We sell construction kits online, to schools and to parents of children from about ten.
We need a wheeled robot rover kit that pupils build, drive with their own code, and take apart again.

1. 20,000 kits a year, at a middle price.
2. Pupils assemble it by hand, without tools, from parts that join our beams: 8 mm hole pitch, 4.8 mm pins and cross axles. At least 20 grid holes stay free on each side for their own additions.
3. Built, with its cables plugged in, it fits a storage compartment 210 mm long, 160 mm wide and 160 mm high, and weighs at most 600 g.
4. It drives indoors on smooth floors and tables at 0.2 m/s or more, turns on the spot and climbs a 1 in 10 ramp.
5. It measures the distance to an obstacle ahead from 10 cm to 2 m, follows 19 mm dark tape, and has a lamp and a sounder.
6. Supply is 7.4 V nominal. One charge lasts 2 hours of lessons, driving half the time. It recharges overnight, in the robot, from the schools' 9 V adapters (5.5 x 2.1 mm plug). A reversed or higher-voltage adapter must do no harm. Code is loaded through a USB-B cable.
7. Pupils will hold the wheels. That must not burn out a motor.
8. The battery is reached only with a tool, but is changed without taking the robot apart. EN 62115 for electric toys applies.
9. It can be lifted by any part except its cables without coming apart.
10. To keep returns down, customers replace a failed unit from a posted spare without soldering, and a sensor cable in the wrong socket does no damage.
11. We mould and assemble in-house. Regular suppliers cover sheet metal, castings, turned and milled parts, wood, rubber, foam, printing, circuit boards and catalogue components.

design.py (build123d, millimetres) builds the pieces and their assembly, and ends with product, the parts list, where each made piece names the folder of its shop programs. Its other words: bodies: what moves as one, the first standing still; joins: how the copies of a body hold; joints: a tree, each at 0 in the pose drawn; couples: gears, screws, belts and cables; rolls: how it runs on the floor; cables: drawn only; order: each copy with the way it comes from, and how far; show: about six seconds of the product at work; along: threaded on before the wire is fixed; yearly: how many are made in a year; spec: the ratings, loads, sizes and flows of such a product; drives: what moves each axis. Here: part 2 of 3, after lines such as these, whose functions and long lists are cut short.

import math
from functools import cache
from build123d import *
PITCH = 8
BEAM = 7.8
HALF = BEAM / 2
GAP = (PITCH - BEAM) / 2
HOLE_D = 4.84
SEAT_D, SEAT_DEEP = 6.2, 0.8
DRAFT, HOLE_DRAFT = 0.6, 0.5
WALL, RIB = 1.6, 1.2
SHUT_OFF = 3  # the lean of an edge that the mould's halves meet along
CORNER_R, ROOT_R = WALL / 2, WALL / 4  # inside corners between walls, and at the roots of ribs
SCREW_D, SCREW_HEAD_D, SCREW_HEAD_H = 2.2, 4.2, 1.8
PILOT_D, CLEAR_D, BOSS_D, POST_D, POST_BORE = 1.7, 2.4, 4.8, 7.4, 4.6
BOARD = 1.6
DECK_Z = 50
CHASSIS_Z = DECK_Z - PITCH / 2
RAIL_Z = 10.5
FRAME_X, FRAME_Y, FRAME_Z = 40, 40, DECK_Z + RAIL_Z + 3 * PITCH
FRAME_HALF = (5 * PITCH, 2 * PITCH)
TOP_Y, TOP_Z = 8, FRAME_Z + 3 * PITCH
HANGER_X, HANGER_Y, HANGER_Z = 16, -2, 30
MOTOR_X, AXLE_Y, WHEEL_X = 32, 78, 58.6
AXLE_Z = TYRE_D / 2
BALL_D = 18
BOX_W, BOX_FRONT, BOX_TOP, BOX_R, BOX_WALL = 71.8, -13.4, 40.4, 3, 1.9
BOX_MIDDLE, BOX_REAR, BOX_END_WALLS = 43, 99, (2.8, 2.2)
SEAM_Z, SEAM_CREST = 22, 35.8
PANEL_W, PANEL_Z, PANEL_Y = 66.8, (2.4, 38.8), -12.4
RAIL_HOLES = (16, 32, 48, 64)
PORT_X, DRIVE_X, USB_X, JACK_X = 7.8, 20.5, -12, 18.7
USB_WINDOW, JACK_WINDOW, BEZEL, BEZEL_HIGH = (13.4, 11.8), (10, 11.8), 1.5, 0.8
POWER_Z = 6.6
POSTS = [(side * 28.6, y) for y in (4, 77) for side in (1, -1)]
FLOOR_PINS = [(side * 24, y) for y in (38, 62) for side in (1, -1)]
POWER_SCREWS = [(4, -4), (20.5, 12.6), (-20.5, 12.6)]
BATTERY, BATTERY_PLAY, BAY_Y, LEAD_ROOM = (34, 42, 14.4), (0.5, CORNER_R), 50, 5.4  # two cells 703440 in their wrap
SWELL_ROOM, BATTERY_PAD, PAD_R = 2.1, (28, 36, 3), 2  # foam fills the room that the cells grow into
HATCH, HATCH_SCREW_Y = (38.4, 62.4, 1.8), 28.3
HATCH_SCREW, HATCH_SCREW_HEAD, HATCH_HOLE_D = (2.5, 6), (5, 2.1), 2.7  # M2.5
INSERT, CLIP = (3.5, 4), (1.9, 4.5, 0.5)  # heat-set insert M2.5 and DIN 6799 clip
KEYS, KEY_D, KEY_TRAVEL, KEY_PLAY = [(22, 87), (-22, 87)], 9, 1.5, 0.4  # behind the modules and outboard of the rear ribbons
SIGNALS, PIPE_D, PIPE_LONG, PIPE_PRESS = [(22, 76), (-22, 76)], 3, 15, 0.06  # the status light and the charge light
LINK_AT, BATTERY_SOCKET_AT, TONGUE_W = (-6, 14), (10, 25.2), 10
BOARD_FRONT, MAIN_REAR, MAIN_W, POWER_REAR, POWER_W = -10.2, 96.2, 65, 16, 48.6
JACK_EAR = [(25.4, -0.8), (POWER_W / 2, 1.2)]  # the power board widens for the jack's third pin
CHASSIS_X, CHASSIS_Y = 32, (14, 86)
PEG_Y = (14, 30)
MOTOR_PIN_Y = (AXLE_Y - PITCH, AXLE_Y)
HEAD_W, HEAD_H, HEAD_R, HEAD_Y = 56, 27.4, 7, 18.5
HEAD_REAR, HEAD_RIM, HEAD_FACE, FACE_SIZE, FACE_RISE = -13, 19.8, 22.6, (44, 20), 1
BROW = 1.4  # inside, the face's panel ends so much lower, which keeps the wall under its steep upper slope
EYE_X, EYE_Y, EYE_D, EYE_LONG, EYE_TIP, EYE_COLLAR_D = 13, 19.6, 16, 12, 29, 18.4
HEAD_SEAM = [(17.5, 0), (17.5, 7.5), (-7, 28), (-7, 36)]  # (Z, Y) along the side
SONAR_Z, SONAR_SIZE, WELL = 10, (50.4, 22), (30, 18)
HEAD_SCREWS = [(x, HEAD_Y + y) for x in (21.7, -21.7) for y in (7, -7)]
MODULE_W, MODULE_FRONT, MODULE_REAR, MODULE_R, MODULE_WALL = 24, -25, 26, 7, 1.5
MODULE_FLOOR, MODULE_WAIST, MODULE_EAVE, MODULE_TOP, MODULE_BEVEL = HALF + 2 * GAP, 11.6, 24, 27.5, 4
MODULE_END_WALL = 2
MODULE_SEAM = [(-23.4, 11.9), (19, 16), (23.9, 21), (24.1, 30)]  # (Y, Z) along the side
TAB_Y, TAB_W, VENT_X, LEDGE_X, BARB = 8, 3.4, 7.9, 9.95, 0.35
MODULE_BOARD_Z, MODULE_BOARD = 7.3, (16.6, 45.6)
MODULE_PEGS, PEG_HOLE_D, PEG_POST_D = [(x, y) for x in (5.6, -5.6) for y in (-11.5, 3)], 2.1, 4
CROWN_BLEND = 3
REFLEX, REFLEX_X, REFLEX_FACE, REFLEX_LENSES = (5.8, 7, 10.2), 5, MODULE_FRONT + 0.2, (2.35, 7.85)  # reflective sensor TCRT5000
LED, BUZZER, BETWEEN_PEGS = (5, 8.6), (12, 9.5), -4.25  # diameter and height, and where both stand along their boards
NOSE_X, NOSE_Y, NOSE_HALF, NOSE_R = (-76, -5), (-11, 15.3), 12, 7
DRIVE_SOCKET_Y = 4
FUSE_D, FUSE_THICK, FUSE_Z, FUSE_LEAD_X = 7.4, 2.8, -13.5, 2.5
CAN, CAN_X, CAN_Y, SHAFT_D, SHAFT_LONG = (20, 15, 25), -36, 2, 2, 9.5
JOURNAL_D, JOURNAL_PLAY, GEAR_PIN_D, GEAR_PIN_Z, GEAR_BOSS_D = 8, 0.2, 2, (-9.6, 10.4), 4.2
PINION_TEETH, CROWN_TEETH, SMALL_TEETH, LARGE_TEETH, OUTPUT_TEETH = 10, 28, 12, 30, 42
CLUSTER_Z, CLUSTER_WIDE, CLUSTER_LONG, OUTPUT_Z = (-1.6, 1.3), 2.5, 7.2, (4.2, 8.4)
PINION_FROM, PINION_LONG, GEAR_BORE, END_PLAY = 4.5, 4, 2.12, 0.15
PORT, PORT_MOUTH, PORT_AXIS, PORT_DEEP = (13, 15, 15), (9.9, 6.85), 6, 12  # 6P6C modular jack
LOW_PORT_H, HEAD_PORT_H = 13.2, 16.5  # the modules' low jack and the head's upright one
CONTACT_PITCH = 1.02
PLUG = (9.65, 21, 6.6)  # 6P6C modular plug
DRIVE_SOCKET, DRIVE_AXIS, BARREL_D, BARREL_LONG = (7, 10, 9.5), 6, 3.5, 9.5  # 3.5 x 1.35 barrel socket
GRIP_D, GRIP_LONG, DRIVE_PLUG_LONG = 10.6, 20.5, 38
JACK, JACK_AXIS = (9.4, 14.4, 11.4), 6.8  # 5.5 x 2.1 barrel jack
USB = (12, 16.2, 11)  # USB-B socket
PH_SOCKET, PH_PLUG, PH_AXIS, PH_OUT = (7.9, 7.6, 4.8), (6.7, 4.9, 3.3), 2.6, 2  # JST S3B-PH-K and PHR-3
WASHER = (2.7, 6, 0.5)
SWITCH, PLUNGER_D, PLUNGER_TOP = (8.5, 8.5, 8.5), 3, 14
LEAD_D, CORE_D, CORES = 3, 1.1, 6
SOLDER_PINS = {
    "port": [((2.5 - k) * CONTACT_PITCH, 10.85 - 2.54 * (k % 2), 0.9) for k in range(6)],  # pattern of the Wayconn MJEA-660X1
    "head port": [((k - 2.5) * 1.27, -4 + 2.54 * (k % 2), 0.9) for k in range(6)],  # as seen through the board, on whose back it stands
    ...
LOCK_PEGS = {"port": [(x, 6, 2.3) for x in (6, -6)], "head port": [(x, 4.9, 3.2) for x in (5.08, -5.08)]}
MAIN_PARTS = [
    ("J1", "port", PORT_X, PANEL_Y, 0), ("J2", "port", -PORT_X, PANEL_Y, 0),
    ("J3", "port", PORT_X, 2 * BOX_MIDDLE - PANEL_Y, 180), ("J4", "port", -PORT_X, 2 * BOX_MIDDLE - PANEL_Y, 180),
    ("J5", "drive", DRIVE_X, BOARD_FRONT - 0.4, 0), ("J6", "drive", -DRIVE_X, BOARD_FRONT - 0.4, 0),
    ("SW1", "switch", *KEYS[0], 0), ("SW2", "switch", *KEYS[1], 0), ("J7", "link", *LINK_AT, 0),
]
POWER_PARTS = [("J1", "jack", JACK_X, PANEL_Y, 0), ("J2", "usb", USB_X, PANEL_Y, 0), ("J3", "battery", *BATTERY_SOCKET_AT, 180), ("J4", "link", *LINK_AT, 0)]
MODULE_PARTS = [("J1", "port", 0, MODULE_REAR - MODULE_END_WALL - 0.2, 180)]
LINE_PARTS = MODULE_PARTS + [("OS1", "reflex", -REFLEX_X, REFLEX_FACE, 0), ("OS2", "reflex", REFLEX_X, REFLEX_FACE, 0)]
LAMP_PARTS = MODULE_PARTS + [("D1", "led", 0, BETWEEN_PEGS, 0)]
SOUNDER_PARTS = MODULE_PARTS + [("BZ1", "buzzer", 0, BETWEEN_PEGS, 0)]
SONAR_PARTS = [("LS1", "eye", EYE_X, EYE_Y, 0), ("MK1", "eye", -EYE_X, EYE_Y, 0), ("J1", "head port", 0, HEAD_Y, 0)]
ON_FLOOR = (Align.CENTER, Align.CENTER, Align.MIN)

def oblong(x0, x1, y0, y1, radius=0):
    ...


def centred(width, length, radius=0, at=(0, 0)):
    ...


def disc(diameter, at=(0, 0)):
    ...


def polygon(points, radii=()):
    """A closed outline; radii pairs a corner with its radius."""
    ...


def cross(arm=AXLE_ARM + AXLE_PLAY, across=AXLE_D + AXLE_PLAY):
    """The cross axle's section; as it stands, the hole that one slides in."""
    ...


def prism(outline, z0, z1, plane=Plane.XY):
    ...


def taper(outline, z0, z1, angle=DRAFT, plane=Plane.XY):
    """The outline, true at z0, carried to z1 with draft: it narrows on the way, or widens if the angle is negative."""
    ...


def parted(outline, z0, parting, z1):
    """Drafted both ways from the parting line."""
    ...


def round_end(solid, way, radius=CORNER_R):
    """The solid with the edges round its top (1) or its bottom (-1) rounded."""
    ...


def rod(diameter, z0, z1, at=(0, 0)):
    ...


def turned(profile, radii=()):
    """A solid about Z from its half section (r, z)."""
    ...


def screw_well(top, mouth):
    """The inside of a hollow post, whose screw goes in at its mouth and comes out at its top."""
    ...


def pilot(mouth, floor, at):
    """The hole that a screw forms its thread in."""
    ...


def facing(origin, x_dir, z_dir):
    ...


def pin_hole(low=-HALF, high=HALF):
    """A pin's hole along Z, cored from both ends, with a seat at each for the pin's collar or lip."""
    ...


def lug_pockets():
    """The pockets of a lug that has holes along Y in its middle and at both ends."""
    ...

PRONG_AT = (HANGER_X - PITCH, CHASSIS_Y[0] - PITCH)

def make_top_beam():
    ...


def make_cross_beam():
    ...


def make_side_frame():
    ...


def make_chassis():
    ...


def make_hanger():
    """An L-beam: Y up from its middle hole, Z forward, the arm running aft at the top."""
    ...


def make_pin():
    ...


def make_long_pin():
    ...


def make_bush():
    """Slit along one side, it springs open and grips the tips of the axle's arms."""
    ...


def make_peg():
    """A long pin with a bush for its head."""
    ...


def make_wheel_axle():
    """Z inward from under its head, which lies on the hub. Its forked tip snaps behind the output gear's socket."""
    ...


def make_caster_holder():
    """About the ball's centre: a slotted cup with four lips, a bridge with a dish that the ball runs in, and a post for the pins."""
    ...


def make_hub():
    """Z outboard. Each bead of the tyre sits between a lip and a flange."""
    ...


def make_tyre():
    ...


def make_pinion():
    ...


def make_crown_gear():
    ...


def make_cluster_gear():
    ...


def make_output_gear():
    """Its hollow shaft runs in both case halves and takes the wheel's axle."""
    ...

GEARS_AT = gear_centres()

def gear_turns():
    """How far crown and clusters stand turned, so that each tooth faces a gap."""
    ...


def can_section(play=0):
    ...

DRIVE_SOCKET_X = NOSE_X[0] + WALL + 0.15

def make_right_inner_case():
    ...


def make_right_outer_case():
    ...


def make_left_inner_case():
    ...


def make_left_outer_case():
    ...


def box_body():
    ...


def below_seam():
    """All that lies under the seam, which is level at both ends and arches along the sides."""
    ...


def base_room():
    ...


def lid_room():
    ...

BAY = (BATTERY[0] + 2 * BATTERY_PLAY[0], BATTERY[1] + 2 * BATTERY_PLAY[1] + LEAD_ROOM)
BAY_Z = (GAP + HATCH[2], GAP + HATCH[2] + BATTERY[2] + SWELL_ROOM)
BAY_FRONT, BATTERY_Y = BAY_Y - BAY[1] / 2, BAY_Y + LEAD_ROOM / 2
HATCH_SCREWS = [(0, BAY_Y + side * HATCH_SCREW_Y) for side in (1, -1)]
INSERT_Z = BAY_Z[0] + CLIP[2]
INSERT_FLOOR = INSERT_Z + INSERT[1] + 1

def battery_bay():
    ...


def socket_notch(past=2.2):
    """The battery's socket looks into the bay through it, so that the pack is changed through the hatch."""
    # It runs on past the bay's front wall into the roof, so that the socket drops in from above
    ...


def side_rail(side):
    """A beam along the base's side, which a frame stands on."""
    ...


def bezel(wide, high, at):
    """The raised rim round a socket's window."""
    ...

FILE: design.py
def make_controller_base():
    floor, rest = GAP + BOX_WALL, SEAM_Z - BOARD
    windows = [(wide, high, (x, POWER_Z + high / 2 - 0.2)) for x, (wide, high) in ((USB_X, USB_WINDOW), (JACK_X, JACK_WINDOW))]
    with BuildPart() as base:
        add(box_body())
        add(below_seam(), mode=Mode.INTERSECT)
        add([bezel(*window) for window in windows])
        add([prism(centred(wide, high, 0, at), -BOARD_FRONT, -BOX_FRONT, Plane.XZ) for wide, high, at in windows], mode=Mode.SUBTRACT)
        add(base_room(), mode=Mode.SUBTRACT)
        # The battery's bay, open from below
        add(taper(centred(HATCH[0] + 2 * WALL, HATCH[1] + 2 * WALL, 3, (0, BAY_Y)), floor, BAY_Z[0] + WALL))
        add(round_end(taper(centred(BAY[0] + 2 * WALL, BAY[1] + 2 * WALL, 2.5, (0, BAY_Y)), BAY_Z[1] + WALL, floor, -DRAFT), 1, CORNER_R + WALL))
        fillet(base.edges(Select.NEW), CORNER_R)
        add([battery_bay(), socket_notch(), prism(centred(HATCH[0] + 0.4, HATCH[1] + 0.4, 2.2, (0, BAY_Y)), GAP, BAY_Z[0])], mode=Mode.SUBTRACT)
        for side in (1, -1):  # they keep the pack off its leads
            stop = oblong(side * (BAY[0] / 2 - 2), side * (BAY[0] / 2 + 0.8), BAY_FRONT + LEAD_ROOM - WALL, BAY_FRONT + LEAD_ROOM)
            add(taper(stop, BAY_Z[1] + 0.5, BAY_Z[0] + 1))
        # Bosses for screws and for the chassis' pins, posts and a rest for the main board
        add([taper(disc(2 * INSERT[0], at), INSERT_FLOOR + RIB, floor, -DRAFT) for at in HATCH_SCREWS])
        add([taper(disc(BOSS_D, at), POWER_Z - BOARD, floor, -DRAFT) for at in POWER_SCREWS])
        add([taper(disc(BEAM - 0.4, at), PITCH - GAP - SEAT_DEEP, floor, -DRAFT) for at in FLOOR_PINS])
        add([taper(disc(POST_D - 0.2, at), rest, floor, -DRAFT) for at in POSTS])
        add(taper(oblong(-RIB / 2, RIB / 2, BOX_REAR - 8, BOX_REAR - 1.5), rest, floor, -DRAFT))
        add([pilot(POWER_Z - BOARD, GAP, at) for at in POWER_SCREWS], mode=Mode.SUBTRACT)
        with Locations(*HATCH_SCREWS):
            add([rod(CLIP[1] + 0.5, BAY_Z[0], INSERT_Z), rod(INSERT[0], INSERT_Z, INSERT_FLOOR)], mode=Mode.SUBTRACT)
        with Locations(*POSTS):
            add(screw_well(rest, GAP), mode=Mode.SUBTRACT)
        with Locations(*[(x, y, PITCH / 2) for x, y in FLOOR_PINS]):
            add(pin_hole(), mode=Mode.SUBTRACT)
        add([side_rail(1), side_rail(-1)])
    return base.part


def port_notches():
    with BuildPart() as notches:
        for side in (1, -1):
            for y in (BOX_FRONT, BOX_REAR):
                add(taper(centred(PORT[0] + 0.5, 7, 0, (side * PORT_X, y)), SEAM_Z + PORT[2] + 0.3, SEAM_Z - 1, -DRAFT))
    return notches.part


def make_controller_lid():
    roof = BOX_TOP - BOX_WALL
    with BuildPart() as lid:
        add(box_body())
        add(below_seam(), mode=Mode.SUBTRACT)
        add(lid_room(), mode=Mode.SUBTRACT)
        add(port_notches(), mode=Mode.SUBTRACT)
        for side in (1, -1):
            add(prism(disc(BARREL_D + 0.6, (side * DRIVE_X, SEAM_Z + DRIVE_AXIS)), -BOARD_FRONT, -BOX_FRONT, Plane.XZ), mode=Mode.SUBTRACT)
            for y in (BOX_MIDDLE - 20, BOX_MIDDLE, BOX_MIDDLE + 20):  # ribs that locate it in the base
                add(taper(oblong(side * (BOX_W / 2 - 5), side * (BOX_W / 2 - 1.75), y - RIB / 2, y + RIB / 2), roof, SEAM_CREST - 4.5))
        for at in POSTS:
            add(taper(disc(BOSS_D - 0.2, at), SEAM_Z, roof, -DRAFT))
            add(pilot(SEAM_Z, SEAM_Z + 8, at), mode=Mode.SUBTRACT)
        for at in KEYS:
            add(rod(KEY_D + 0.5, roof, BOX_TOP, at), mode=Mode.SUBTRACT)
        for at in SIGNALS:
            add(rod(PIPE_D - PIPE_PRESS, roof, BOX_TOP, at), mode=Mode.SUBTRACT)
    return lid.part


def make_battery_cover():
    with BuildPart() as cover:
        add(prism(centred(*HATCH[:2], 2), 0, HATCH[2]))
        with Locations((0, HATCH_SCREW_Y, HATCH[2]), (0, -HATCH_SCREW_Y, HATCH[2])):
            Hole(HATCH_HOLE_D / 2)
    return cover.part


def make_battery_pad():
    """Self-adhesive, on the cover, at its free thickness: the pack squeezes it by 30 %."""
    with BuildPart() as pad:
        add(prism(centred(*BATTERY_PAD[:2], PAD_R), 0, BATTERY_PAD[2]))
    return pad.part


KEY_STOP = BOX_TOP - BOX_WALL - SEAM_Z - KEY_PLAY
KEY_TOP = BOX_TOP - SEAM_Z + KEY_TRAVEL + 0.3


def make_key_cap():
    """Heights are from the main board's top. It stands on its plunger, and its flange traps it under the lid."""
    with BuildPart() as cap:
        add(taper(disc(KEY_D), KEY_STOP, KEY_TOP))
        fillet(cap.edges().sort_by(Axis.Z)[-1], 0.8)
        add(rod(KEY_D + 2 * RIB, KEY_STOP - RIB, KEY_STOP))
        add(taper(disc(KEY_D - 2), KEY_STOP - RIB, KEY_TOP - WALL), mode=Mode.SUBTRACT)
        add(taper(disc(PLUNGER_D + 1.9), KEY_TOP - WALL, PLUNGER_TOP - 2.5))
        add(rod(PLUNGER_D - 0.03, PLUNGER_TOP - 2.5, PLUNGER_TOP), mode=Mode.SUBTRACT)
        add(taper(disc(PLUNGER_D - 1), PLUNGER_TOP, KEY_TOP - WALL), mode=Mode.SUBTRACT)
    return cap.part


# Head

def head_outline(inset=0):
    return centred(HEAD_W - 2 * inset, HEAD_H - 2 * inset, HEAD_R - inset, (0, HEAD_Y))


def head_face(rim, rise, inset, brow=0):
    """The face: a flat panel on a low pyramid."""
    panel = centred(FACE_SIZE[0], FACE_SIZE[1] - brow, 3, (0, HEAD_Y + FACE_RISE - brow / 2))
    with BuildPart() as face:
        loft([Plane.XY.offset(rim) * head_outline(inset), Plane.XY.offset(rim + rise) * panel], ruled=True)
    return face.part


@cache
def head_body():
    with BuildPart() as body:
        add(parted(head_outline(), HEAD_REAR, 0, HEAD_RIM))
        fillet(body.faces().sort_by(Axis.Z)[0].edges(), 2)
        fillet(body.faces().sort_by(Axis.Z)[-1].edges(), 0.8)
        add(head_face(HEAD_RIM, HEAD_FACE - HEAD_RIM, 1.6))
    return body.part


def before_head_seam():
    seam = [(y, z) for z, y in HEAD_SEAM]
    outline = polygon([*seam, (80, seam[-1][1]), (80, 80), (-60, 80), (-60, seam[0][1])], [(seam[1], 6), (seam[2], 4)])
    return prism(outline, -80, 80, Plane.YZ)


def make_head_front():
    rim, root, foot = (EYE_COLLAR_D / 2, EYE_TIP), (EYE_COLLAR_D / 2 + 0.15, HEAD_FACE + 1), EYE_COLLAR_D / 2 + 1.1
    with BuildPart() as front:
        add(head_body())
        add(before_head_seam(), mode=Mode.INTERSECT)
        with Locations((EYE_X, EYE_Y), (-EYE_X, EYE_Y)):
            add(turned([(0, HEAD_RIM - 1), (foot, HEAD_RIM - 1), (foot, HEAD_FACE - 0.1), root, rim, (0, EYE_TIP)], [(rim, 0.6), (root, 1.2)]))
        add(taper(head_outline(WALL + 0.3), HEAD_RIM - WALL, HEAD_REAR, -DRAFT), mode=Mode.SUBTRACT)
        add(head_face(HEAD_RIM - WALL, HEAD_FACE - HEAD_RIM, WALL + 0.5, BROW), mode=Mode.SUBTRACT)
        for at in HEAD_SCREWS:
            add(taper(disc(BOSS_D - 0.4, at), SONAR_Z, HEAD_FACE - 1.5, -DRAFT))
            add(pilot(SONAR_Z, SONAR_Z + 7, at), mode=Mode.SUBTRACT)
        for side in (1, -1):
            add(taper(disc(EYE_D + 0.3, (side * EYE_X, EYE_Y)), EYE_TIP, SONAR_Z, -DRAFT), mode=Mode.SUBTRACT)
    return front.part


WELL_Z = SONAR_Z - BOARD - HEAD_PORT_H + WALL
HEAD_LUG_HOLES = (-PITCH, PITCH)


def make_head_back():
    seat = SONAR_Z - BOARD
    with BuildSketch() as lug:
        add(oblong(-2 * PITCH - HALF, 2 * PITCH + HALF, -HALF, HEAD_Y - HEAD_H / 2 + 1))
        fillet(lug.vertices().group_by(Axis.Y)[0], HALF - 0.1)
    with BuildPart() as back:
        add(head_body())
        add(before_head_seam(), mode=Mode.SUBTRACT)
        add(parted(lug.sketch, -HALF, 0, HALF))
        add(taper(head_outline(WALL + 0.3), HEAD_REAR + WALL, HEAD_RIM, -DRAFT), mode=Mode.SUBTRACT)
        with Locations((2 * PITCH, 0), (-2 * PITCH, 0)):
            add(pin_hole(), mode=Mode.SUBTRACT)
        add(prism(cross(), -HALF, HALF), mode=Mode.SUBTRACT)
        for way in (1, -1):
            add(rod(SEAT_D, way * (HALF - SEAT_DEEP), way * HALF), mode=Mode.SUBTRACT)
        for x in HEAD_LUG_HOLES:
            add(prism(disc(HOLE_D, (x, 0)), -HALF - 0.8, HALF, Plane.XZ), mode=Mode.SUBTRACT)
            add(prism(disc(SEAT_D, (x, 0)), HALF - SEAT_DEEP, HALF, Plane.XZ), mode=Mode.SUBTRACT)
        add(lug_pockets(), rotation=(90, 0, 0), mode=Mode.SUBTRACT)
        # A shallow well with room for finger and thumb, whose floor is flush with the jack's mouth, and the screws' posts
        add(taper(centred(WELL[0] + 2 * WALL, WELL[1] + 2 * WALL, 3, (0, HEAD_Y)), HEAD_REAR + WALL, WELL_Z))
        add(taper(centred(*WELL, 1.5, (0, HEAD_Y)), HEAD_REAR, WELL_Z - WALL), mode=Mode.SUBTRACT)
        add(prism(centred(PORT[0] + 0.6, PORT[2] + 0.6, 0.5, (0, HEAD_Y)), WELL_Z - WALL, WELL_Z), mode=Mode.SUBTRACT)
        with Locations(*HEAD_SCREWS):
            add(taper(disc(POST_D - 0.6), seat, HEAD_REAR + WALL, -DRAFT))
            add(screw_well(seat, HEAD_REAR), mode=Mode.SUBTRACT)
    return back.part


# Modules

def module_body(inset=0, front=MODULE_FRONT, rear=MODULE_REAR, lean=1):
    """The module's outside, or a room in it; lean -1 lets the room's upper walls open upward."""
    outline = oblong(inset - MODULE_W / 2, MODULE_W / 2 - inset, front, rear)
    with BuildPart() as body:
        add(taper(outline, MODULE_WAIST, MODULE_FLOOR + inset))
        fillet(body.edges().filter_by(Axis.Y).group_by(Axis.Z)[0], MODULE_R - inset)
        add(taper(outline, MODULE_WAIST, MODULE_EAVE - inset if lean > 0 else MODULE_TOP, lean * DRAFT))
    return body.part


def flat_module():
    with BuildPart() as body:
        add(module_body())
        fillet(body.faces().sort_by(Axis.Z)[-1].edges().sort_by(Axis.Y)[:3], MODULE_WALL)
    return body.part


def crowned_module(inset=0, front=MODULE_FRONT, rear=MODULE_REAR):
    """The line sensor's cover rises to a bevelled crown."""
    top = MODULE_W / 2 - MODULE_BEVEL - inset / 2
    with BuildPart() as body:
        add(module_body(inset, front, rear))
        loft([body.faces().sort_by(Axis.Z)[-1], Plane.XY.offset(MODULE_TOP - inset) * oblong(-top, top, front + MODULE_BEVEL - inset / 2, rear - 0.2)], ruled=True)
        if not inset:
            fillet([edge for edge in body.edges().filter_by(Axis.Y) if edge.center().Z > MODULE_EAVE - 0.1], CROWN_BLEND)
    return body.part


def cover_zone():
    """All that lies on the cover's side of the seam."""
    foot = (MODULE_SEAM[0][0] - 0.15, 0)
    outline = polygon([(-60, 0), foot, *MODULE_SEAM, (MODULE_SEAM[-1][0], 60), (-60, 60)], [(MODULE_SEAM[0], 2.5), (MODULE_SEAM[1], 9), (MODULE_SEAM[2], 6)])
    return prism(outline, -60, 60, Plane.YZ)


INNER_X = MODULE_W / 2 - MODULE_WALL
MODULE_INNER_REAR = MODULE_REAR - MODULE_END_WALL
TABS = [(side, way * TAB_Y) for side in (1, -1) for way in (1, -1)]
MODULE_BOARD_TOP = MODULE_BOARD_Z + BOARD


def module_room():
    return module_body(MODULE_WALL, 2 * MODULE_FRONT, MODULE_INNER_REAR + 0.2, -1)


def vent(side, y):
    """The window under a ledge, which the cover's tab hooks under."""
    half = TAB_W / 2 + 0.1  # at the ledge; from there its sides lean
    with BuildPart() as window:
        add(taper(oblong(side * VENT_X, side * MODULE_W, y - half, y + half), MODULE_WAIST, HALF - 1, -SHUT_OFF))
        add(taper(centred(2 * INNER_X + 0.2, 2 * MODULE_REAR), MODULE_WAIST, HALF - 1, -DRAFT), mode=Mode.INTERSECT)
    return window.part


def port_window():
    return prism(oblong(-5.3, 5.3, MODULE_BOARD_TOP + 0.9, MODULE_BOARD_TOP + LOW_PORT_H), -MODULE_REAR - 20, 1 - MODULE_INNER_REAR, Plane.XZ)


def make_module_base():
    with BuildPart() as lug:
        add(taper(centred(BEAM + 0.1, 4 * PITCH + BEAM), MODULE_FLOOR + 0.5, -HALF))
        fillet(lug.edges().filter_by(Axis.X).group_by(Axis.Z)[0], HALF - 0.1)
    with BuildPart() as base:
        add(flat_module())
        add(cover_zone(), mode=Mode.SUBTRACT)
        add(lug.part)
        add(module_room(), mode=Mode.SUBTRACT)
        with Locations(*[(0, k * 2 * PITCH, 0) for k in (-1, 0, 1)]):
            add(pin_hole(-HALF - 0.2, HALF + 0.2), rotation=(0, 90, 0), mode=Mode.SUBTRACT)
        add(lug_pockets(), rotation=(180, 0, 90), mode=Mode.SUBTRACT)
        with Locations((0, PITCH), (0, -PITCH)):
            add(pin_hole(-HALF, MODULE_BOARD_Z), mode=Mode.SUBTRACT)
        for side, y in TABS:
            add(vent(side, y), mode=Mode.SUBTRACT)
            ledge = [(LEDGE_X, 0), (INNER_X + 0.5, 0), (INNER_X + 0.5, 1.5), (INNER_X + 0.1, 1.5), (LEDGE_X, 0.6)]
            add(prism(polygon([(side * x, MODULE_WAIST + z) for x, z in ledge]), -y - TAB_W / 2, -y + TAB_W / 2, Plane.XZ))
        for at in MODULE_PEGS:  # they carry the board, and locate it and the cover
            add(rod(3.2, MODULE_FLOOR + 1, MODULE_BOARD_Z, at))
            add(taper(disc(PEG_HOLE_D - 0.15, at), MODULE_BOARD_Z, MODULE_BOARD_TOP + 2.4))
        add(port_window(), mode=Mode.SUBTRACT)
    return base.part


TAB_X, HOOK_Z = LEDGE_X - 0.1, MODULE_WAIST - 0.2


def module_cover(outside, room):
    """A cover with four snap tabs, and hollow posts that go over the base's pegs and hold the board down."""
    roof = room.bounding_box().max.Z
    barb = [(TAB_X - 0.2, HOOK_Z - 1.4), (LEDGE_X + BARB, HOOK_Z - 0.4), (LEDGE_X + BARB, HOOK_Z), (TAB_X, HOOK_Z)]
    stem = [(TAB_X - RIB - 0.15, MODULE_EAVE - 1), (TAB_X - RIB, HOOK_Z - 1.4), *barb, (TAB_X, MODULE_EAVE - 1)]
    with BuildPart() as cover:
        add(outside)
        add(room - [taper(oblong(side * (TAB_X - RIB), side * (INNER_X + 0.5), y - TAB_W / 2, y + TAB_W / 2), roof + 1, MODULE_WAIST) for side, y in TABS], mode=Mode.SUBTRACT)
        add(cover_zone(), mode=Mode.INTERSECT)
        for side, y in TABS:
            add(prism(polygon([(side * x, z) for x, z in stem]), -y - TAB_W, -y + TAB_W, Plane.XZ) & taper(centred(MODULE_W, TAB_W, 0, (0, y)), roof + 1, MODULE_FLOOR))
        add([taper(disc(PEG_POST_D, at), MODULE_BOARD_TOP + 0.15, roof + 0.3, -DRAFT) for at in MODULE_PEGS])
        add([taper(disc(PEG_HOLE_D, at), MODULE_BOARD_TOP, roof) for at in MODULE_PEGS], mode=Mode.SUBTRACT)
    return cover.part


COVER_ROOM = (MODULE_WALL, MODULE_SEAM[0][0] + 0.2, 2 * MODULE_REAR)


def cover_room(body):
    """The room in a cover, with the corners between its roof, its sides and its front wall rounded."""
    with BuildPart() as room:
        add(body(*COVER_ROOM))
        split(bisect_by=Plane.XY.offset(MODULE_WAIST))
        fillet([edge for edge in room.edges() if edge.center().Z > MODULE_WAIST + 1 and edge.center().Y < MODULE_REAR], CORNER_R)
        extrude(room.faces().sort_by(Axis.Z)[0], amount=MODULE_WAIST - MODULE_BOARD_TOP)
    return room.part


def make_module_cover():
    return module_cover(flat_module(), cover_room(module_body))


def sensor_windows():
    """Each floor sensor looks out through its own, and the bar between them shades one from the other."""
    top = MODULE_BOARD_TOP + REFLEX[2] + 0.4
    return [taper(centred(REFLEX[0] + 0.5, 6, 0, (side * REFLEX_X, MODULE_FRONT)), top, HALF, -SHUT_OFF) for side in (1, -1)]


def make_sensor_cover():
    with BuildPart() as cover:
        add(module_cover(crowned_module(), cover_room(crowned_module)))
        add(sensor_windows(), mode=Mode.SUBTRACT)
    return cover.part


# Circuit boards

def solder_holes(parts):
    return [((Location((x, y), turn) * Location((u, v))).position, d) for _, kind, x, y, turn in parts for u, v, d in SOLDER_PINS[kind] + LOCK_PEGS.get(kind, [])]


def bare_board(outline, mounts, mount_d, parts):
    with BuildPart() as board:
        with BuildSketch():
            add(outline)
            with Locations(*mounts):
                Circle(mount_d / 2, mode=Mode.SUBTRACT)
            for at, diameter in solder_holes(parts):
                with Locations(at):
                    Circle(diameter / 2, mode=Mode.SUBTRACT)
        extrude(amount=BOARD)
    return board.part


def make_main_board():
    return bare_board(oblong(-MAIN_W / 2, MAIN_W / 2, BOARD_FRONT, MAIN_REAR, 2), POSTS, CLEAR_D, MAIN_PARTS)


def make_power_board():
    """A tongue carries the battery's socket to the bay."""
    x, y = BATTERY_SOCKET_AT
    with BuildSketch() as outline:
        add([oblong(-POWER_W / 2, POWER_W / 2, BOARD_FRONT, POWER_REAR), oblong(x - TONGUE_W / 2, x + TONGUE_W / 2, POWER_REAR, y)])
        add(polygon([(0, BOARD_FRONT), (JACK_EAR[0][0], BOARD_FRONT), *JACK_EAR]))
        fillet(outline.vertices(), 1)
    return bare_board(outline.sketch, POWER_SCREWS, CLEAR_D, POWER_PARTS)


def make_sonar_board():
    return bare_board(centred(*SONAR_SIZE, 4, (0, HEAD_Y)), HEAD_SCREWS, CLEAR_D, SONAR_PARTS)


def make_lamp_board():
    return bare_board(centred(*MODULE_BOARD, 1), MODULE_PEGS, PEG_HOLE_D, LAMP_PARTS)


def make_sounder_board():
    return bare_board(centred(*MODULE_BOARD, 1), MODULE_PEGS, PEG_HOLE_D, SOUNDER_PARTS)


def make_line_board():
    return bare_board(centred(*MODULE_BOARD, 1), MODULE_PEGS, PEG_HOLE_D, LINE_PARTS)


# Bought parts

def solder_pins(kind, top=0.5):
    with BuildPart() as pins:
        for x, y, hole in SOLDER_PINS[kind]:
            add(rod(hole - 0.2, -BOARD - 1.2, top, (x, y)))
        for x, y, hole in LOCK_PEGS.get(kind, []):
            add(rod(hole - 0.05, -BOARD - 0.8, top, (x, y)))
    return pins.part


def housing(size):
    return prism(oblong(-size[0] / 2, size[0] / 2, 0, size[1]), 0, size[2])


LOW_PORT_DROP = PORT[2] - LOW_PORT_H - 0.5


def port_body(height=PORT[2], axis=PORT_AXIS, long=PORT[1]):
    """The latch's shoulders catch behind the step in the mouth; the contacts lie in a comb under it."""
    wide, high = PORT_MOUTH
    with BuildPart() as body:
        add(housing((PORT[0], long, height)))
        for width, start, rise in ((wide, 0, 0), (6.2, 0, 1.7), (6.2, 1.5, 2.6), (4.1, 0, 4.2)):
            add(prism(oblong(-width / 2, width / 2, start, PORT_DEEP), axis - high / 2, axis + high / 2 + rise), mode=Mode.SUBTRACT)
        with GridLocations(CONTACT_PITCH, 0, CORES, 1):
            add(prism(oblong(-0.25, 0.25, 0, 1), 0.6, axis), mode=Mode.SUBTRACT)
    return body.part


def make_port_socket():
    with BuildPart() as socket:
        add([port_body(), solder_pins("port")])
    return socket.part


def make_module_socket():
    with BuildPart() as socket:
        add([port_body(LOW_PORT_H, PORT_AXIS - LOW_PORT_DROP), solder_pins("port")])
    return socket.part


UPRIGHT_PORT = Location((0, -PORT[2] / 2, HEAD_PORT_H), (-90, 0, 0))


def make_head_socket():
    """It stands on the back of its board."""
    with BuildPart() as socket:
        add(UPRIGHT_PORT * port_body(long=HEAD_PORT_H))
        mirror(solder_pins("head port"), Plane.YZ)
    return socket.part


def make_port_plug():
    """As it sits in its socket, with the latch on top."""
    wide, long, high = PLUG
    tail, top = PORT_DEEP - long, PORT_AXIS + high / 2
    latch = polygon([(PORT_DEEP - 2, top), (PORT_DEEP, top), (PORT_DEEP - 1, top + 0.9), (tail - 1.5, top + 4.1), (tail - 1.5, top + 3.3), (PORT_DEEP - 2, top + 0.3)])
    with BuildPart() as plug:
        add(prism(oblong(-wide / 2, wide / 2, tail, PORT_DEEP), PORT_AXIS - high / 2, top))
        add(prism(latch, -1.65, 1.65, Plane.YZ))
        add(prism(latch, -3, 3, Plane.YZ) & prism(oblong(-3, 3, 1.6, PORT_DEEP), 0, PORT[2]))
    return plug.part


def make_drive_socket():
    with BuildPart() as socket:
        add(housing(DRIVE_SOCKET))
        add(prism(disc(BARREL_D + 0.04, (0, DRIVE_AXIS)), -8.5, 0, Plane.XZ), mode=Mode.SUBTRACT)
        add(solder_pins("drive"))
    return socket.part


def make_drive_plug():
    """Z out of the socket: barrel, hexagonal grip and ribbed strain relief."""
    ribs = [(r, GRIP_LONG + 1.2 + 2.2 * k + z) for k in range(5) for r, z in ((2.7, 0), (2.7, 0.8), (3.4, 0.8), (3.4, 2.2))]
    with BuildPart() as plug:
        with BuildSketch():
            RegularPolygon(GRIP_D / 2, 6, rotation=90)
        extrude(amount=GRIP_LONG)
        add(turned([(0, 0), (GRIP_D, 0), (GRIP_D, GRIP_LONG - 4), (4.4, GRIP_LONG), (0, GRIP_LONG)]), mode=Mode.INTERSECT)
        add(rod(BARREL_D, -BARREL_LONG, 0))
        tail = [(2.7, ribs[-1][1]), (2.7, 33.5), (3.4, 33.5), (3.3, DRIVE_PLUG_LONG), (0, DRIVE_PLUG_LONG)]
        add(turned([(0, GRIP_LONG), (4, GRIP_LONG), (4, GRIP_LONG + 1.2), *ribs, *tail], [((3.3, DRIVE_PLUG_LONG), 1.2)]))
    return plug.part


def make_charge_jack():
    with BuildPart() as jack:
        add(housing(JACK))
        add(prism(disc(6.4, (0, JACK_AXIS)), -9.5, 0, Plane.XZ), mode=Mode.SUBTRACT)
        add(prism(disc(2, (0, JACK_AXIS)), -9.5, -1.5, Plane.XZ))
        add(solder_pins("jack"))
    return jack.part


def make_usb_socket():
    mouth = [(-4.2, 1.7), (4.2, 1.7), (4.2, 7.9), (2.7, 9.5), (-2.7, 9.5), (-4.2, 7.9)]
    with BuildPart() as socket:
        add(housing(USB))
        add(prism(polygon(mouth), -9, 0, Plane.XZ), mode=Mode.SUBTRACT)
        add(prism(centred(5.6, 3.2, 0, (0, 5.5)), -9, -0.8, Plane.XZ))
        add(solder_pins("usb"))
    return socket.part


def make_battery_socket():
    with BuildPart() as socket:
        add(housing(PH_SOCKET))
        add(prism(centred(PH_PLUG[0], PH_PLUG[2], 0, (0, PH_AXIS)), -PH_PLUG[1], 0, Plane.XZ), mode=Mode.SUBTRACT)
        add(prism(oblong(-0.8, 0.8, 0, PH_PLUG[1]), PH_AXIS, PH_SOCKET[2]), mode=Mode.SUBTRACT)
        add(solder_pins("battery"))
    return socket.part


def make_battery_plug():
    """As it sits in its socket, with its key on top."""
    with BuildPart() as plug:
        add(prism(centred(PH_PLUG[0] + 0.04, PH_PLUG[2] + 0.04, 0, (0, PH_AXIS)), -PH_PLUG[1], 0, Plane.XZ))
        add(prism(oblong(-0.7, 0.7, 0, PH_PLUG[1] - 0.4), PH_AXIS, PH_SOCKET[2]))
        add(prism(centred(PH_SOCKET[0] - 0.1, 4.5, 0, (0, PH_AXIS)), 0, PH_OUT, Plane.XZ))
    return plug.part


LINK_GAP = SEAM_Z - BOARD - POWER_Z


def make_link_header():
    with BuildPart() as header:
        add(prism(centred(20.3, 2.5), 0, LINK_GAP - 8.6))
        add(solder_pins("link", LINK_GAP - 3))
    return header.part


def make_link_socket():
    with BuildPart() as socket:
        add(prism(centred(20.8, 2.5), 0, 8.5))
        add(solder_pins("link"))
        for x, y, hole in SOLDER_PINS["link"]:
            add(rod(hole - 0.16, 2.5, 8.5, (x, y)), mode=Mode.SUBTRACT)
    return socket.part


def make_switch():
    with BuildPart() as switch:
        Box(*SWITCH, align=ON_FLOOR)
        add(rod(PLUNGER_D + 0.1, 3.5 - KEY_TRAVEL, SWITCH[2]), mode=Mode.SUBTRACT)
        add(solder_pins("switch"))
    return switch.part


def make_plunger():
    return rod(PLUNGER_D, 3.5, PLUNGER_TOP)


def make_battery():
    with BuildPart() as pack:
        Box(*BATTERY, align=ON_FLOOR)
        fillet(pack.edges().filter_by(Axis.Y), 2)
    return pack.part

def make_transducer():
    tip = EYE_TIP + 0.2 - SONAR_Z
    with BuildPart() as can:
        add(rod(EYE_D, tip - EYE_LONG, tip))
        fillet(can.edges().sort_by(Axis.Z)[-1], 0.4)
        add(rod(EYE_D - 2, tip - 0.8, tip), mode=Mode.SUBTRACT)
        add(prism(centred(4, EYE_D - 3, 1.9), 0, tip - EYE_LONG))  # the spacer on its pins
        add(solder_pins("eye"))
    return can.part


def make_transducer_mesh():
    tip = EYE_TIP + 0.2 - SONAR_Z
    return rod(EYE_D - 2, tip - 0.8, tip - 0.3)


def make_floor_sensor():
    """Emitter and receiver look to -Y, one above the other with a wall between; their leads are bent down into the board."""
    with BuildPart() as sensor:
        add(housing(REFLEX))
        for z in REFLEX_LENSES:
            add(prism(disc(3.4, (0, z)), -0.6, 0, Plane.XZ), mode=Mode.SUBTRACT)
        for number, (x, y, hole) in enumerate(SOLDER_PINS["reflex"]):
            lead, z = hole - 0.3, REFLEX_LENSES[number // 2]
            add(prism(oblong(x - lead / 2, x + lead / 2, REFLEX[1], y + lead / 2), z - lead / 2, z + lead / 2))
            add(prism(centred(lead, lead, 0, (x, y)), -BOARD - 1, z))
    return sensor.part


def make_led():
    r, top = LED[0] / 2, LED[1]
    with BuildPart() as led:
        add(turned([(0, 0), (r + 0.4, 0), (r + 0.4, 1), (r, 1), (r, top), (0, top)], [((r, top), 2)]))
        add(solder_pins("led"))
    return led.part


def make_buzzer():
    """Its sound leaves by the hole in its top."""
    with BuildPart() as buzzer:
        add(rod(BUZZER[0], 0, BUZZER[1]))
        add(rod(2.5, BUZZER[1] - 2, BUZZER[1]), mode=Mode.SUBTRACT)
        add(solder_pins("buzzer"))
    return buzzer.part


def make_light_pipe():
    """From the top of its flange, which lies under the lid's roof and keeps it in."""
    r, top = PIPE_D / 2, BOX_WALL + 0.7
    profile = [(0, -PIPE_LONG), (r, -PIPE_LONG), (r, -RIB), (r + 0.6, -RIB), (r + 0.6, 0), (r, 0), (r, top), (0, top)]
    return turned(profile, [((r, top), 0.7)])


TAGS = [(7.5, way * 2.5) for way in (1, -1)]


def make_motor():
    """Size 130: the shaft along Z from the front face."""
    with BuildPart() as motor:
        add(prism(can_section(), -CAN[2], 0))
        add(rod(6, 0, 1.6))
        add(rod(10, -CAN[2] - 2, -CAN[2]))
        for at in TAGS:
            add(prism(centred(2, 0.4, 0, at), -CAN[2] - 2, -CAN[2]))
        add(rod(SHAFT_D + 0.05, -CAN[2], 1.6), mode=Mode.SUBTRACT)
    return motor.part


def make_rotor():
    return rod(SHAFT_D, 0.1 - CAN[2], SHAFT_LONG)


def make_capacitor():
    """Across the motor's tags."""
    with BuildPart() as capacitor:
        add(prism(centred(2.4, 3.2, 0.8, (TAGS[0][0], 0)), -CAN[2] - 1.8, -CAN[2] - 0.2))
        add(prism(disc(0.5, (TAGS[0][0], -CAN[2] - 1)), -2.3, 2.3, Plane.XZ))
    return capacitor.part


FUSE_Y = (CAN[1] + FUSE_THICK) / 2
FUSE_END = (FUSE_LEAD_X, FUSE_Y, -CAN[2])


def make_motor_fuse():
    """It lies on the can's flat and warms with it. One lead is soldered to a tag; the other takes the socket's wire."""
    corner, tag = Vector(-FUSE_LEAD_X, FUSE_Y, -CAN[2] - 1), Vector(TAGS[0][0], TAGS[0][1] + 0.4, -CAN[2] - 1)
    with BuildPart() as fuse:
        add(prism(disc(FUSE_D, (0, FUSE_Z)), -FUSE_Y - FUSE_THICK / 2, FUSE_THICK / 2 - FUSE_Y, Plane.XZ))
        fillet(fuse.edges().filter_by(GeomType.CIRCLE), 0.8)
        add([rod(0.5, FUSE_END[2], FUSE_Z, FUSE_END[:2]), rod(0.5, corner.Z - 0.3, FUSE_Z, (corner.X, corner.Y))])
        add(prism(disc(0.45), 0, (tag - corner).length, Plane(corner, z_dir=tag - corner)))
    return fuse.part


def make_gear_pin():
    with BuildPart() as pin:
        add(rod(GEAR_PIN_D, 0, GEAR_PIN_Z[1] - GEAR_PIN_Z[0]))
        chamfer(pin.edges().filter_by(GeomType.CIRCLE), 0.2)
    return pin.part


def make_ball():
    with BuildPart() as ball:
        Sphere(BALL_D / 2)
    return ball.part


def make_washer():
    with BuildPart() as washer:
        add(rod(WASHER[1], 0, WASHER[2]))
        add(rod(WASHER[0], 0, WASHER[2]), mode=Mode.SUBTRACT)
    return washer.part


def make_hatch_screw():
    """A captive screw: a clip in its groove keeps it in the cover."""
    (r, length), (head, high), neck = (HATCH_SCREW[0] / 2, HATCH_SCREW[1]), (HATCH_SCREW_HEAD[0] / 2, HATCH_SCREW_HEAD[1]), CLIP[0] / 2
    groove = [(x, -HATCH[2] - z) for x, z in ((r, CLIP[2] + 0.05), (neck, CLIP[2] + 0.05), (neck, -0.05), (r, -0.05))]
    with BuildPart() as screw:
        add(turned([(0, -length), (r - 0.3, -length), (r, 0.3 - length), *groove, (r, 0), (head, 0), (head, 0.9), (1.45, high), (0, high)]))
        for size in ((2.6, 0.6), (0.6, 2.6)):
            add(prism(centred(*size), 0.8, high), mode=Mode.SUBTRACT)
    return screw.part


def make_clip():
    with BuildPart() as clip:
        add(rod(CLIP[1], 0, CLIP[2]))
        add([rod(CLIP[0], 0, CLIP[2]), prism(oblong(0, CLIP[1], -0.8, 0.8), 0, CLIP[2])], mode=Mode.SUBTRACT)
    return clip.part


def make_insert():
    with BuildPart() as insert:
        add(rod(INSERT[0], -INSERT[1], 0))
        add(rod(HATCH_SCREW[0], -INSERT[1], 0), mode=Mode.SUBTRACT)
    return insert.part


def make_screw(length):
    r, head = SCREW_D / 2, SCREW_HEAD_D / 2
    with BuildPart() as screw:
        add(turned([(0, -length), (0.2, -length), (r, 0.8 * SCREW_D - length), (r, 0), (head, 0), (head, 1.05), (1.4, SCREW_HEAD_H), (0, SCREW_HEAD_H)]))
        for size in ((2.2, 0.5), (0.5, 2.2)):
            add(prism(centred(*size), 0.8, SCREW_HEAD_H), mode=Mode.SUBTRACT)
    return screw.part


# Where the pieces stand

X, Y, Z = Vector(1, 0, 0), Vector(0, 1, 0), Vector(0, 0, 1)
SIDES, HANDS = (1, -1), ("Right", "Left")
DECK = Location((0, 0, DECK_Z))
POWER_BOARD = DECK * Location((0, 0, POWER_Z - BOARD))
MAIN_BOARD = DECK * Location((0, 0, SEAM_Z - BOARD))
HEAD = facing((0, TOP_Y - PITCH, TOP_Z), X, -Y)
SONAR_BOARD = HEAD * Location((0, 0, SONAR_Z - BOARD))
TIE_Y = HANGER_Y - PITCH
FRAME_TOP = FRAME_Z + FRAME_HALF[1]
LINE = facing((0, TIE_Y - PITCH, HANGER_Z), X, -Y)
LAMP = Location((FRAME_X, FRAME_Y, FRAME_TOP + PITCH))
SOUNDER = Location((-FRAME_X - PITCH, FRAME_Y, FRAME_TOP))
MODULES = (LINE, LAMP, SOUNDER)
MODULE_BOARDS = [place * Location((0, 0, MODULE_BOARD_Z)) for place in MODULES]
BALL_AT = (0, HANGER_Y, BALL_D / 2)
FLIP = Location((0, 0, 0), (0, 180, 0))
TURNS = gear_turns()


def on_board(board, parts, kind):
    return [board * Location((x, y, BOARD), turn) for _, name, x, y, turn in parts if name == kind]


def case(side):
    return facing((side * MOTOR_X, AXLE_Y, AXLE_Z), side * Y, side * X)


def in_case(side, at, z=0, turn=0):
    """A place in the right case, or its mirror image in the left one."""
    return case(side) * Location((side * at[0], at[1], z), turn if side > 0 else 180 - turn)


def motor_place(side):
    return case(side) * facing((side * CAN_X, CAN_Y, 0), Y, side * X)


def pinion_place(side):
    """Turned so that a tooth stands in a gap of the crown."""
    return motor_place(side) * Location((0, 0, PINION_FROM), side * (-90 + (180 - (TURNS[0] - 180) * CROWN_TEETH) / PINION_TEETH))


def spot(place, x=0, y=0, z=0):
    return (place * Location((x, y, z))).position


def way(place, x, y, z):
    return spot(place, x, y, z) - place.position


PORTS = on_board(MAIN_BOARD, MAIN_PARTS, "port")
MODULE_PORTS = [on_board(board, MODULE_PARTS, "port")[0] for board in MODULE_BOARDS]
HEAD_PORT = SONAR_BOARD * Location((0, HEAD_Y, 0)) * FLIP
PLUGS = PORTS + [place * Location((0, 0, -LOW_PORT_DROP)) for place in MODULE_PORTS] + [HEAD_PORT * UPRIGHT_PORT]
DRIVE_SOCKETS = on_board(MAIN_BOARD, MAIN_PARTS, "drive")
DRIVE_SOCKETS += [Location((side * MOTOR_X, AXLE_Y + DRIVE_SOCKET_X, AXLE_Z + DRIVE_SOCKET_Y + DRIVE_AXIS)) * FLIP for side in SIDES]
DRIVE_PLUGS = [facing((side * DRIVE_X, PANEL_Y, DECK_Z + SEAM_Z + DRIVE_AXIS), X, -Y) for side in SIDES]
DRIVE_PLUGS += [facing((side * MOTOR_X, AXLE_Y + NOSE_X[0], AXLE_Z + DRIVE_SOCKET_Y), X, -Y) for side in SIDES]
SWITCHES = on_board(MAIN_BOARD, MAIN_PARTS, "switch")
BATTERY_SOCKET = on_board(POWER_BOARD, POWER_PARTS, "battery")[0]

# Each pin: its collar's place, the way it is pushed in from, the piece that takes it first, and the piece that follows
PINS = [((x, y, DECK_Z), -Z, "Controller base-1", "Chassis-1") for x, y in FLOOR_PINS]
for n, side in enumerate(SIDES, 1):
    PINS += [((side * (HANGER_X - PITCH / 2), PRONG_AT[1], CHASSIS_Z), side * X, "Chassis-1", f"Hanger-{n}")]
    PINS += [((side * HANGER_X, HANGER_Y - PITCH / 2, HANGER_Z + up * PITCH), -Y, f"Hanger-{n}", f"Cross beam-{k}") for k, up in enumerate(SIDES, 1)]
    PINS += [((side * FRAME_X, y, DECK_Z + RAIL_Z + PITCH / 2), Z, "Controller base-1", f"Side frame-{n}") for y in RAIL_HOLES[1:3]]
    PINS += [((side * FRAME_X, TOP_Y, TOP_Z - PITCH / 2), Z, f"Side frame-{n}", "Top beam-1")]
    PINS += [((side * 2 * PITCH, TOP_Y - PITCH / 2, TOP_Z), -Y, "Top beam-1", "Head back-1")]
    PINS += [((FRAME_X, FRAME_Y + side * PITCH, FRAME_TOP + PITCH / 2), Z, "Side frame-1", "Module base-2")]
    PINS += [((-FRAME_X - PITCH / 2, FRAME_Y + side * 2 * PITCH, FRAME_TOP), -X, "Side frame-2", "Module base-3")]
for side, hand in zip(SIDES, HANDS):
    PINS += [((side * (CHASSIS_X + PITCH / 2), y, CHASSIS_Z), side * X, "Chassis-1", f"{hand} outer case-1") for y in MOTOR_PIN_Y]


def along(at, axis):
    """A pin's place. Those that hang under the controller have their lips fore and aft, across the chassis' slots."""
    return facing(at, Y if abs(axis.X) or axis.Z < 0 else Z if abs(axis.Y) else X, axis)


# Cables. One rail: 7.4 V, 1.2 A at most, from the battery by its PH plug to the power board, through a 1.5 A fuse and the link to
# the main board's power key. A 9 V adapter in the jack feeds, through its own fuse and past a clamp diode, a charger that gives the
# pack 0.3 A up to 8.4 V, and only while the pack's thermistor, on the plug's middle lead, reads 0 to 45 C. The link takes the
# charger's state to the charge light. The main board makes 5 V (0.25 A) for the logic and the four ports, and 3.3 V for the radio.
# Each motor hangs on one bridge of the TB6612 by a round lead, behind a 0.2 A resettable fuse on its can: it runs on 0.16 A at most,
# and a stall (0.4 A at 7.4 V) only just reaches the fuse's trip current. If a motor draws over 0.25 A for 1 s, a second controller on the main board puts both bridges
# on standby for 9 s. The ribbons carry 5 V, ground and signals: the front ports to lamp and sounder, the rear ones
# to head and line sensor. The power key cuts logic and drives.

def ribbon(start, stations, end):
    """Six cores side by side, pin 1 to pin 1; each station is a place, the way on, and the way across from the first core to the last."""
    ends = []
    for place, out in ((start, 1), (end, -1)):
        ends.append([(spot(place, 0, PORT_DEEP - PLUG[1], PORT_AXIS), way(place, 0, -out, 0), way(place, 1, 0, 0))])
    path = [(Vector(at), Vector(on).normalized(), Vector(across).normalized()) for at, on, across in ends[0] + stations + ends[1]]
    offsets = [CORE_D * (core - (CORES - 1) / 2) for core in range(CORES)]
    return [wire(CORE_D, "black plastic", *[(at + across * offset, on) for at, on, across in path]) for offset in offsets]


def wire(d, finish, *stations):
    return {"d": d, "finish": finish, "through": [["frame", Vector(at), Vector(on).normalized()] for at, on in stations]}


# Each motor's lead swings out from the controller, runs aft, loops round the second peg and comes forward to the motor's nose; x is outward
LEAD_OUT = [
    [(22, -61.5, 74.5), (28, -67.5, 68), (36.5, -66.5, 64), (44, -58, 63.5), (44.5, -35, 64.5), (45.5, -11.5, 65)],
    [(22.5, -57.5, 76.5), (27.5, -61.5, 72.5), (33.5, -60.5, 68), (39, -54.5, 65.5), (44.5, -34, 67), (46, -9, 66)],
]
LEAD_LOOP = [(46, 9.5, 64), (46.5, 34, 62.5), (47, 43.5, 56), (47.5, 45.5, 47.5), (48, 42, 40.5), (48, 35, 37.5), (47, 26.5, 40), (46, 16.5, 51), (45, 11, 53.5)]
LEAD_IN = [
    [(43, -1, 55), (43, -20, 54), (41.5, -41.5, 51.5), (36.5, -48, 43.5), (33, -45, 33.5)],
    [(42, -1, 54.5), (35.5, -16, 54), (25.5, -40, 53.5), (27, -48, 45), (30.5, -46, 34.5)],
]
LAMP_ROUTE = [
    ((7.8, -26.3, 83), Z, X), ((8, -19, 94), (0.1, 1, 1.1), X), ((12.5, -3, 102), (0.3, 1, 0.15), X), ((17.7, 20, 102), (0.1, 1, -0.08), (1, -0.1, -0.5)),
    ((19.3, 46, 100), (0.1, 1, 0), (1, -0.1, 0)), ((23.3, 61, 105.2), (0.45, 1, 0.45), (1, -0.8, 0.9)), ((29.3, 74, 110), (0.4, 1, 0.3), (0, -0.3, 1)),
    ((33.3, 86, 113.6), (0.25, 1, 0.25), (-0.7, 0, 0.7)), ((36.1, 91.5, 118.2), (0.6, 0, 0.8), (-0.8, 0, 0.6)), ((39.6, 85, 121.4), (0.1, -1, 0.1), (-1, 0, 0.5)),
]
SOUNDER_ROUTE = [
    ((-7.8, -27.5, 86), (0, -0.2, 1), X), ((-7.8, -20, 93.2), (0, 1, 0.15), X), ((-7.8, 7, 97), (0, 1, 0.15), X), ((-11, 36, 102), (-0.3, 1, 0.15), (1, 0.3, 0.2)),
    ((-25, 58, 106.6), (-0.65, 1, 0.25), (1, 0.6, 0.2)), ((-37, 75, 111.5), (-0.7, 1, 0.35), (1, 0.55, 0.4)), ((-47, 93, 118), (-0.4, 1, 0.3), (0.6, 0, 0.8)),
    ((-55, 102, 120), -X, Z), ((-61, 95, 119), (0.1, -1, -0.2), (-0.25, -0.2, 1)), ((-53, 83, 115.5), (0.75, -1, -0.25), (-1, -0.85, 0.5)),
]
LINE_ROUTE = [
    ((0, -36.5, 75), Z, -X), ((0, -21, 90), (0, 1, 0.5), -X), ((0, 14, 99), Y, -X), ((-3, 42, 93.5), (-0.1, 1, -0.15), -X), ((-7.8, 100, 92.5), Y, -X), ((-7.8, 116, 85.5), -Z, -X),
]
HEAD_ROUTE = [
    ((0, 28, 124), (0, 1, -0.5), -X), ((0.6, 54, 101.4), (0, 1, -0.8), -X), ((6, 85, 93), (0.1, 1, 0), -X), ((7.8, 103, 92.8), Y, -X), ((7.8, 117, 85.5), -Z, -X),
]


def motor_lead(n, side):
    route = [Vector(side * x, y, z) for x, y, z in LEAD_OUT[n] + LEAD_LOOP + LEAD_IN[n]]
    points = [spot(DRIVE_PLUGS[n], z=DRIVE_PLUG_LONG), *route, spot(DRIVE_PLUGS[n + 2], z=DRIVE_PLUG_LONG)]
    chords = [(b - a).normalized() for a, b in zip(points, points[1:])]
    return wire(LEAD_D, "black plastic", *zip(points, [-Y, *[a + b for a, b in zip(chords, chords[1:])], Y]))


CABLES = [motor_lead(n, side) for n, side in enumerate(SIDES)]
CABLES += ribbon(PLUGS[0], LAMP_ROUTE, PLUGS[5]) + ribbon(PLUGS[1], SOUNDER_ROUTE, PLUGS[6])
CABLES += ribbon(PLUGS[4], LINE_ROUTE, PLUGS[3]) + ribbon(PLUGS[7], HEAD_ROUTE, PLUGS[2])
for (x, _, _), finish in zip(SOLDER_PINS["battery"], ("red plastic", "white plastic", "black plastic")):
    tail = spot(BATTERY_SOCKET, x, -PH_OUT, PH_AXIS)  # the pack's leads lie in an arch, so that it can hang out of the hatch
    into, rise = Vector(-tail.X, BATTERY_Y - BATTERY[1] / 2, tail.Z), 3.7 - 0.3 * x
    CABLES.append(wire(1, finish, (tail, Y), (tail + (0, 4.2, rise), Z), ((tail + into) / 2 + (0, 0, 2 * rise), -X), (into + (0, -4.2, rise), -Z), (into, Y)))
for side, socket in zip(SIDES, DRIVE_SOCKETS[2:]):
    motor_at, (centre, sleeve) = motor_place(side), [spot(socket, x, y, -2.5) for x, y, _ in SOLDER_PINS["drive"]]
    tag = spot(motor_at, TAGS[1][0] + 1, TAGS[1][1], -CAN[2] - 1.5)
    CABLES.append(wire(0.8, "red plastic", (centre, way(motor_at, 0, -1, 1)), (tag, (0, 1, -1))))
    CABLES.append(wire(0.8, "black plastic", (sleeve, way(motor_at, -0.2, 1, 0.2)), (spot(motor_at, *FUSE_END), way(motor_at, -1, 0.2, 0.8))))


if __name__ == "__main__":
    pin, long_pin, peg, wheel_axle, bush = make_pin(), make_long_pin(), make_peg(), make_wheel_axle(), make_bush()
    frame, hanger, cross_beam, hub, tyre = make_side_frame(), make_hanger(), make_cross_beam(), make_hub(), make_tyre()
    motor, rotor, capacitor, gear_pin = make_motor(), make_rotor(), make_capacitor(), make_gear_pin()
    pinion, crown, cluster, output = make_pinion(), make_crown_gear(), make_cluster_gear(), make_output_gear()
    base, cover, cap, switch, plunger = make_module_base(), make_module_cover(), make_key_cap(), make_switch(), make_plunger()
    port, port_plug, drive_socket, drive_plug = make_port_socket(), make_port_plug(), make_drive_socket(), make_drive_plug()
    low_port, transducer, mesh = make_module_socket(), make_transducer(), make_transducer_mesh()
    screw, long_screw, washer = make_screw(6.5), make_screw(9.5), make_washer()
    hatch_screw, clip, insert = make_hatch_screw(), make_clip(), make_insert()
    fuse, floor_sensor, light_pipe = make_motor_fuse(), make_floor_sensor(), make_light_pipe()
    assembly = Compound(children=[
        DECK * make_controller_base(),  # Controller base-1
        DECK * make_controller_lid(),  # Controller lid-1
        DECK * Location((0, BAY_Y, GAP)) * make_battery_cover(),  # Battery cover-1
        DECK * Location((0, BATTERY_Y, BAY_Z[0])) * make_battery_pad(),  # Battery pad-1
        DECK * Location((0, BATTERY_Y, BAY_Z[0] + SWELL_ROOM)) * make_battery(),  # Battery-1
        POWER_BOARD * make_power_board(),  # Power board-1
        on_board(POWER_BOARD, POWER_PARTS, "jack")[0] * make_charge_jack(),  # Charge jack-1
        on_board(POWER_BOARD, POWER_PARTS, "usb")[0] * make_usb_socket(),  # USB socket-1
        on_board(POWER_BOARD, POWER_PARTS, "link")[0] * make_link_header(),  # Link header-1
        BATTERY_SOCKET * make_battery_socket(),  # Battery socket-1
        BATTERY_SOCKET * make_battery_plug(),  # Battery plug-1
        MAIN_BOARD * make_main_board(),  # Main board-1
        MAIN_BOARD * Location(LINK_AT) * FLIP * make_link_socket(),  # Link socket-1
        SWITCHES[0] * switch,  # Power switch-1
        SWITCHES[0] * plunger,  # Power plunger-1
        SWITCHES[1] * switch,  # Start switch-1
        SWITCHES[1] * plunger,  # Start plunger-1
        *[place * cap for place in SWITCHES],  # Key cap
        *[DECK * Location((x, y, BOX_TOP - BOX_WALL)) * light_pipe for x, y in SIGNALS],  # Light pipe
        *[place * port for place in PORTS],  # Port socket
        *[place * low_port for place in MODULE_PORTS],  # Module socket
        *[place * port_plug for place in PLUGS],  # Port plug
        *[place * drive_socket for place in DRIVE_SOCKETS],  # Drive socket
        *[place * drive_plug for place in DRIVE_PLUGS],  # Drive plug
        Location((0, 0, CHASSIS_Z)) * make_chassis(),  # Chassis-1
        *[facing((side * HANGER_X, HANGER_Y, HANGER_Z), X, -Y) * hanger for side in SIDES],  # Hanger
        *[facing((0, TIE_Y, HANGER_Z + up * PITCH), X, -Y) * cross_beam for up in SIDES],  # Cross beam
        Location(BALL_AT) * make_caster_holder(),  # Caster holder-1
        Location(BALL_AT) * make_ball(),  # Ball-1
        *[along((side * (PITCH / 2 + GAP), HANGER_Y, HANGER_Z), side * X) * bush for side in SIDES],  # Bush
        *[facing((side * FRAME_X, FRAME_Y, FRAME_Z), -Y, -X) * frame for side in SIDES],  # Side frame
        Location((0, TOP_Y, TOP_Z)) * make_top_beam(),  # Top beam-1
        *[along(at, axis) * pin for at, axis, _, _ in PINS],  # Pin
        *[along((0, TIE_Y - PITCH / 2, HANGER_Z + up * PITCH), Y) * long_pin for up in SIDES],  # Long pin
        *[facing((side * (MOTOR_X + 1.5 * PITCH), y, CHASSIS_Z), lips, side * X) * peg for side in SIDES for y, lips in zip(PEG_Y, (Z, Y))],  # Peg
        case(1) * make_right_inner_case(),  # Right inner case-1
        case(1) * make_right_outer_case(),  # Right outer case-1
        case(-1) * make_left_inner_case(),  # Left inner case-1
        case(-1) * make_left_outer_case(),  # Left outer case-1
        *[motor_place(side) * motor for side in SIDES],  # Motor
        *[motor_place(side) * rotor for side in SIDES],  # Rotor
        *[motor_place(side) * capacitor for side in SIDES],  # Capacitor
        *[motor_place(side) * fuse for side in SIDES],  # Motor fuse
        *[pinion_place(side) * pinion for side in SIDES],  # Pinion
        *[in_case(side, GEARS_AT[0], 0, TURNS[0]) * crown for side in SIDES],  # Crown gear
        *[in_case(side, GEARS_AT[1], CLUSTER_Z[0], TURNS[1]) * cluster for side in SIDES],  # First cluster
        *[in_case(side, GEARS_AT[2], CLUSTER_Z[1], TURNS[2]) * cluster for side in SIDES],  # Second cluster
        *[in_case(side, (0, 0)) * output for side in SIDES],  # Output gear
        *[in_case(side, at, GEAR_PIN_Z[0]) * gear_pin for side in SIDES for at in GEARS_AT],  # Gear pin
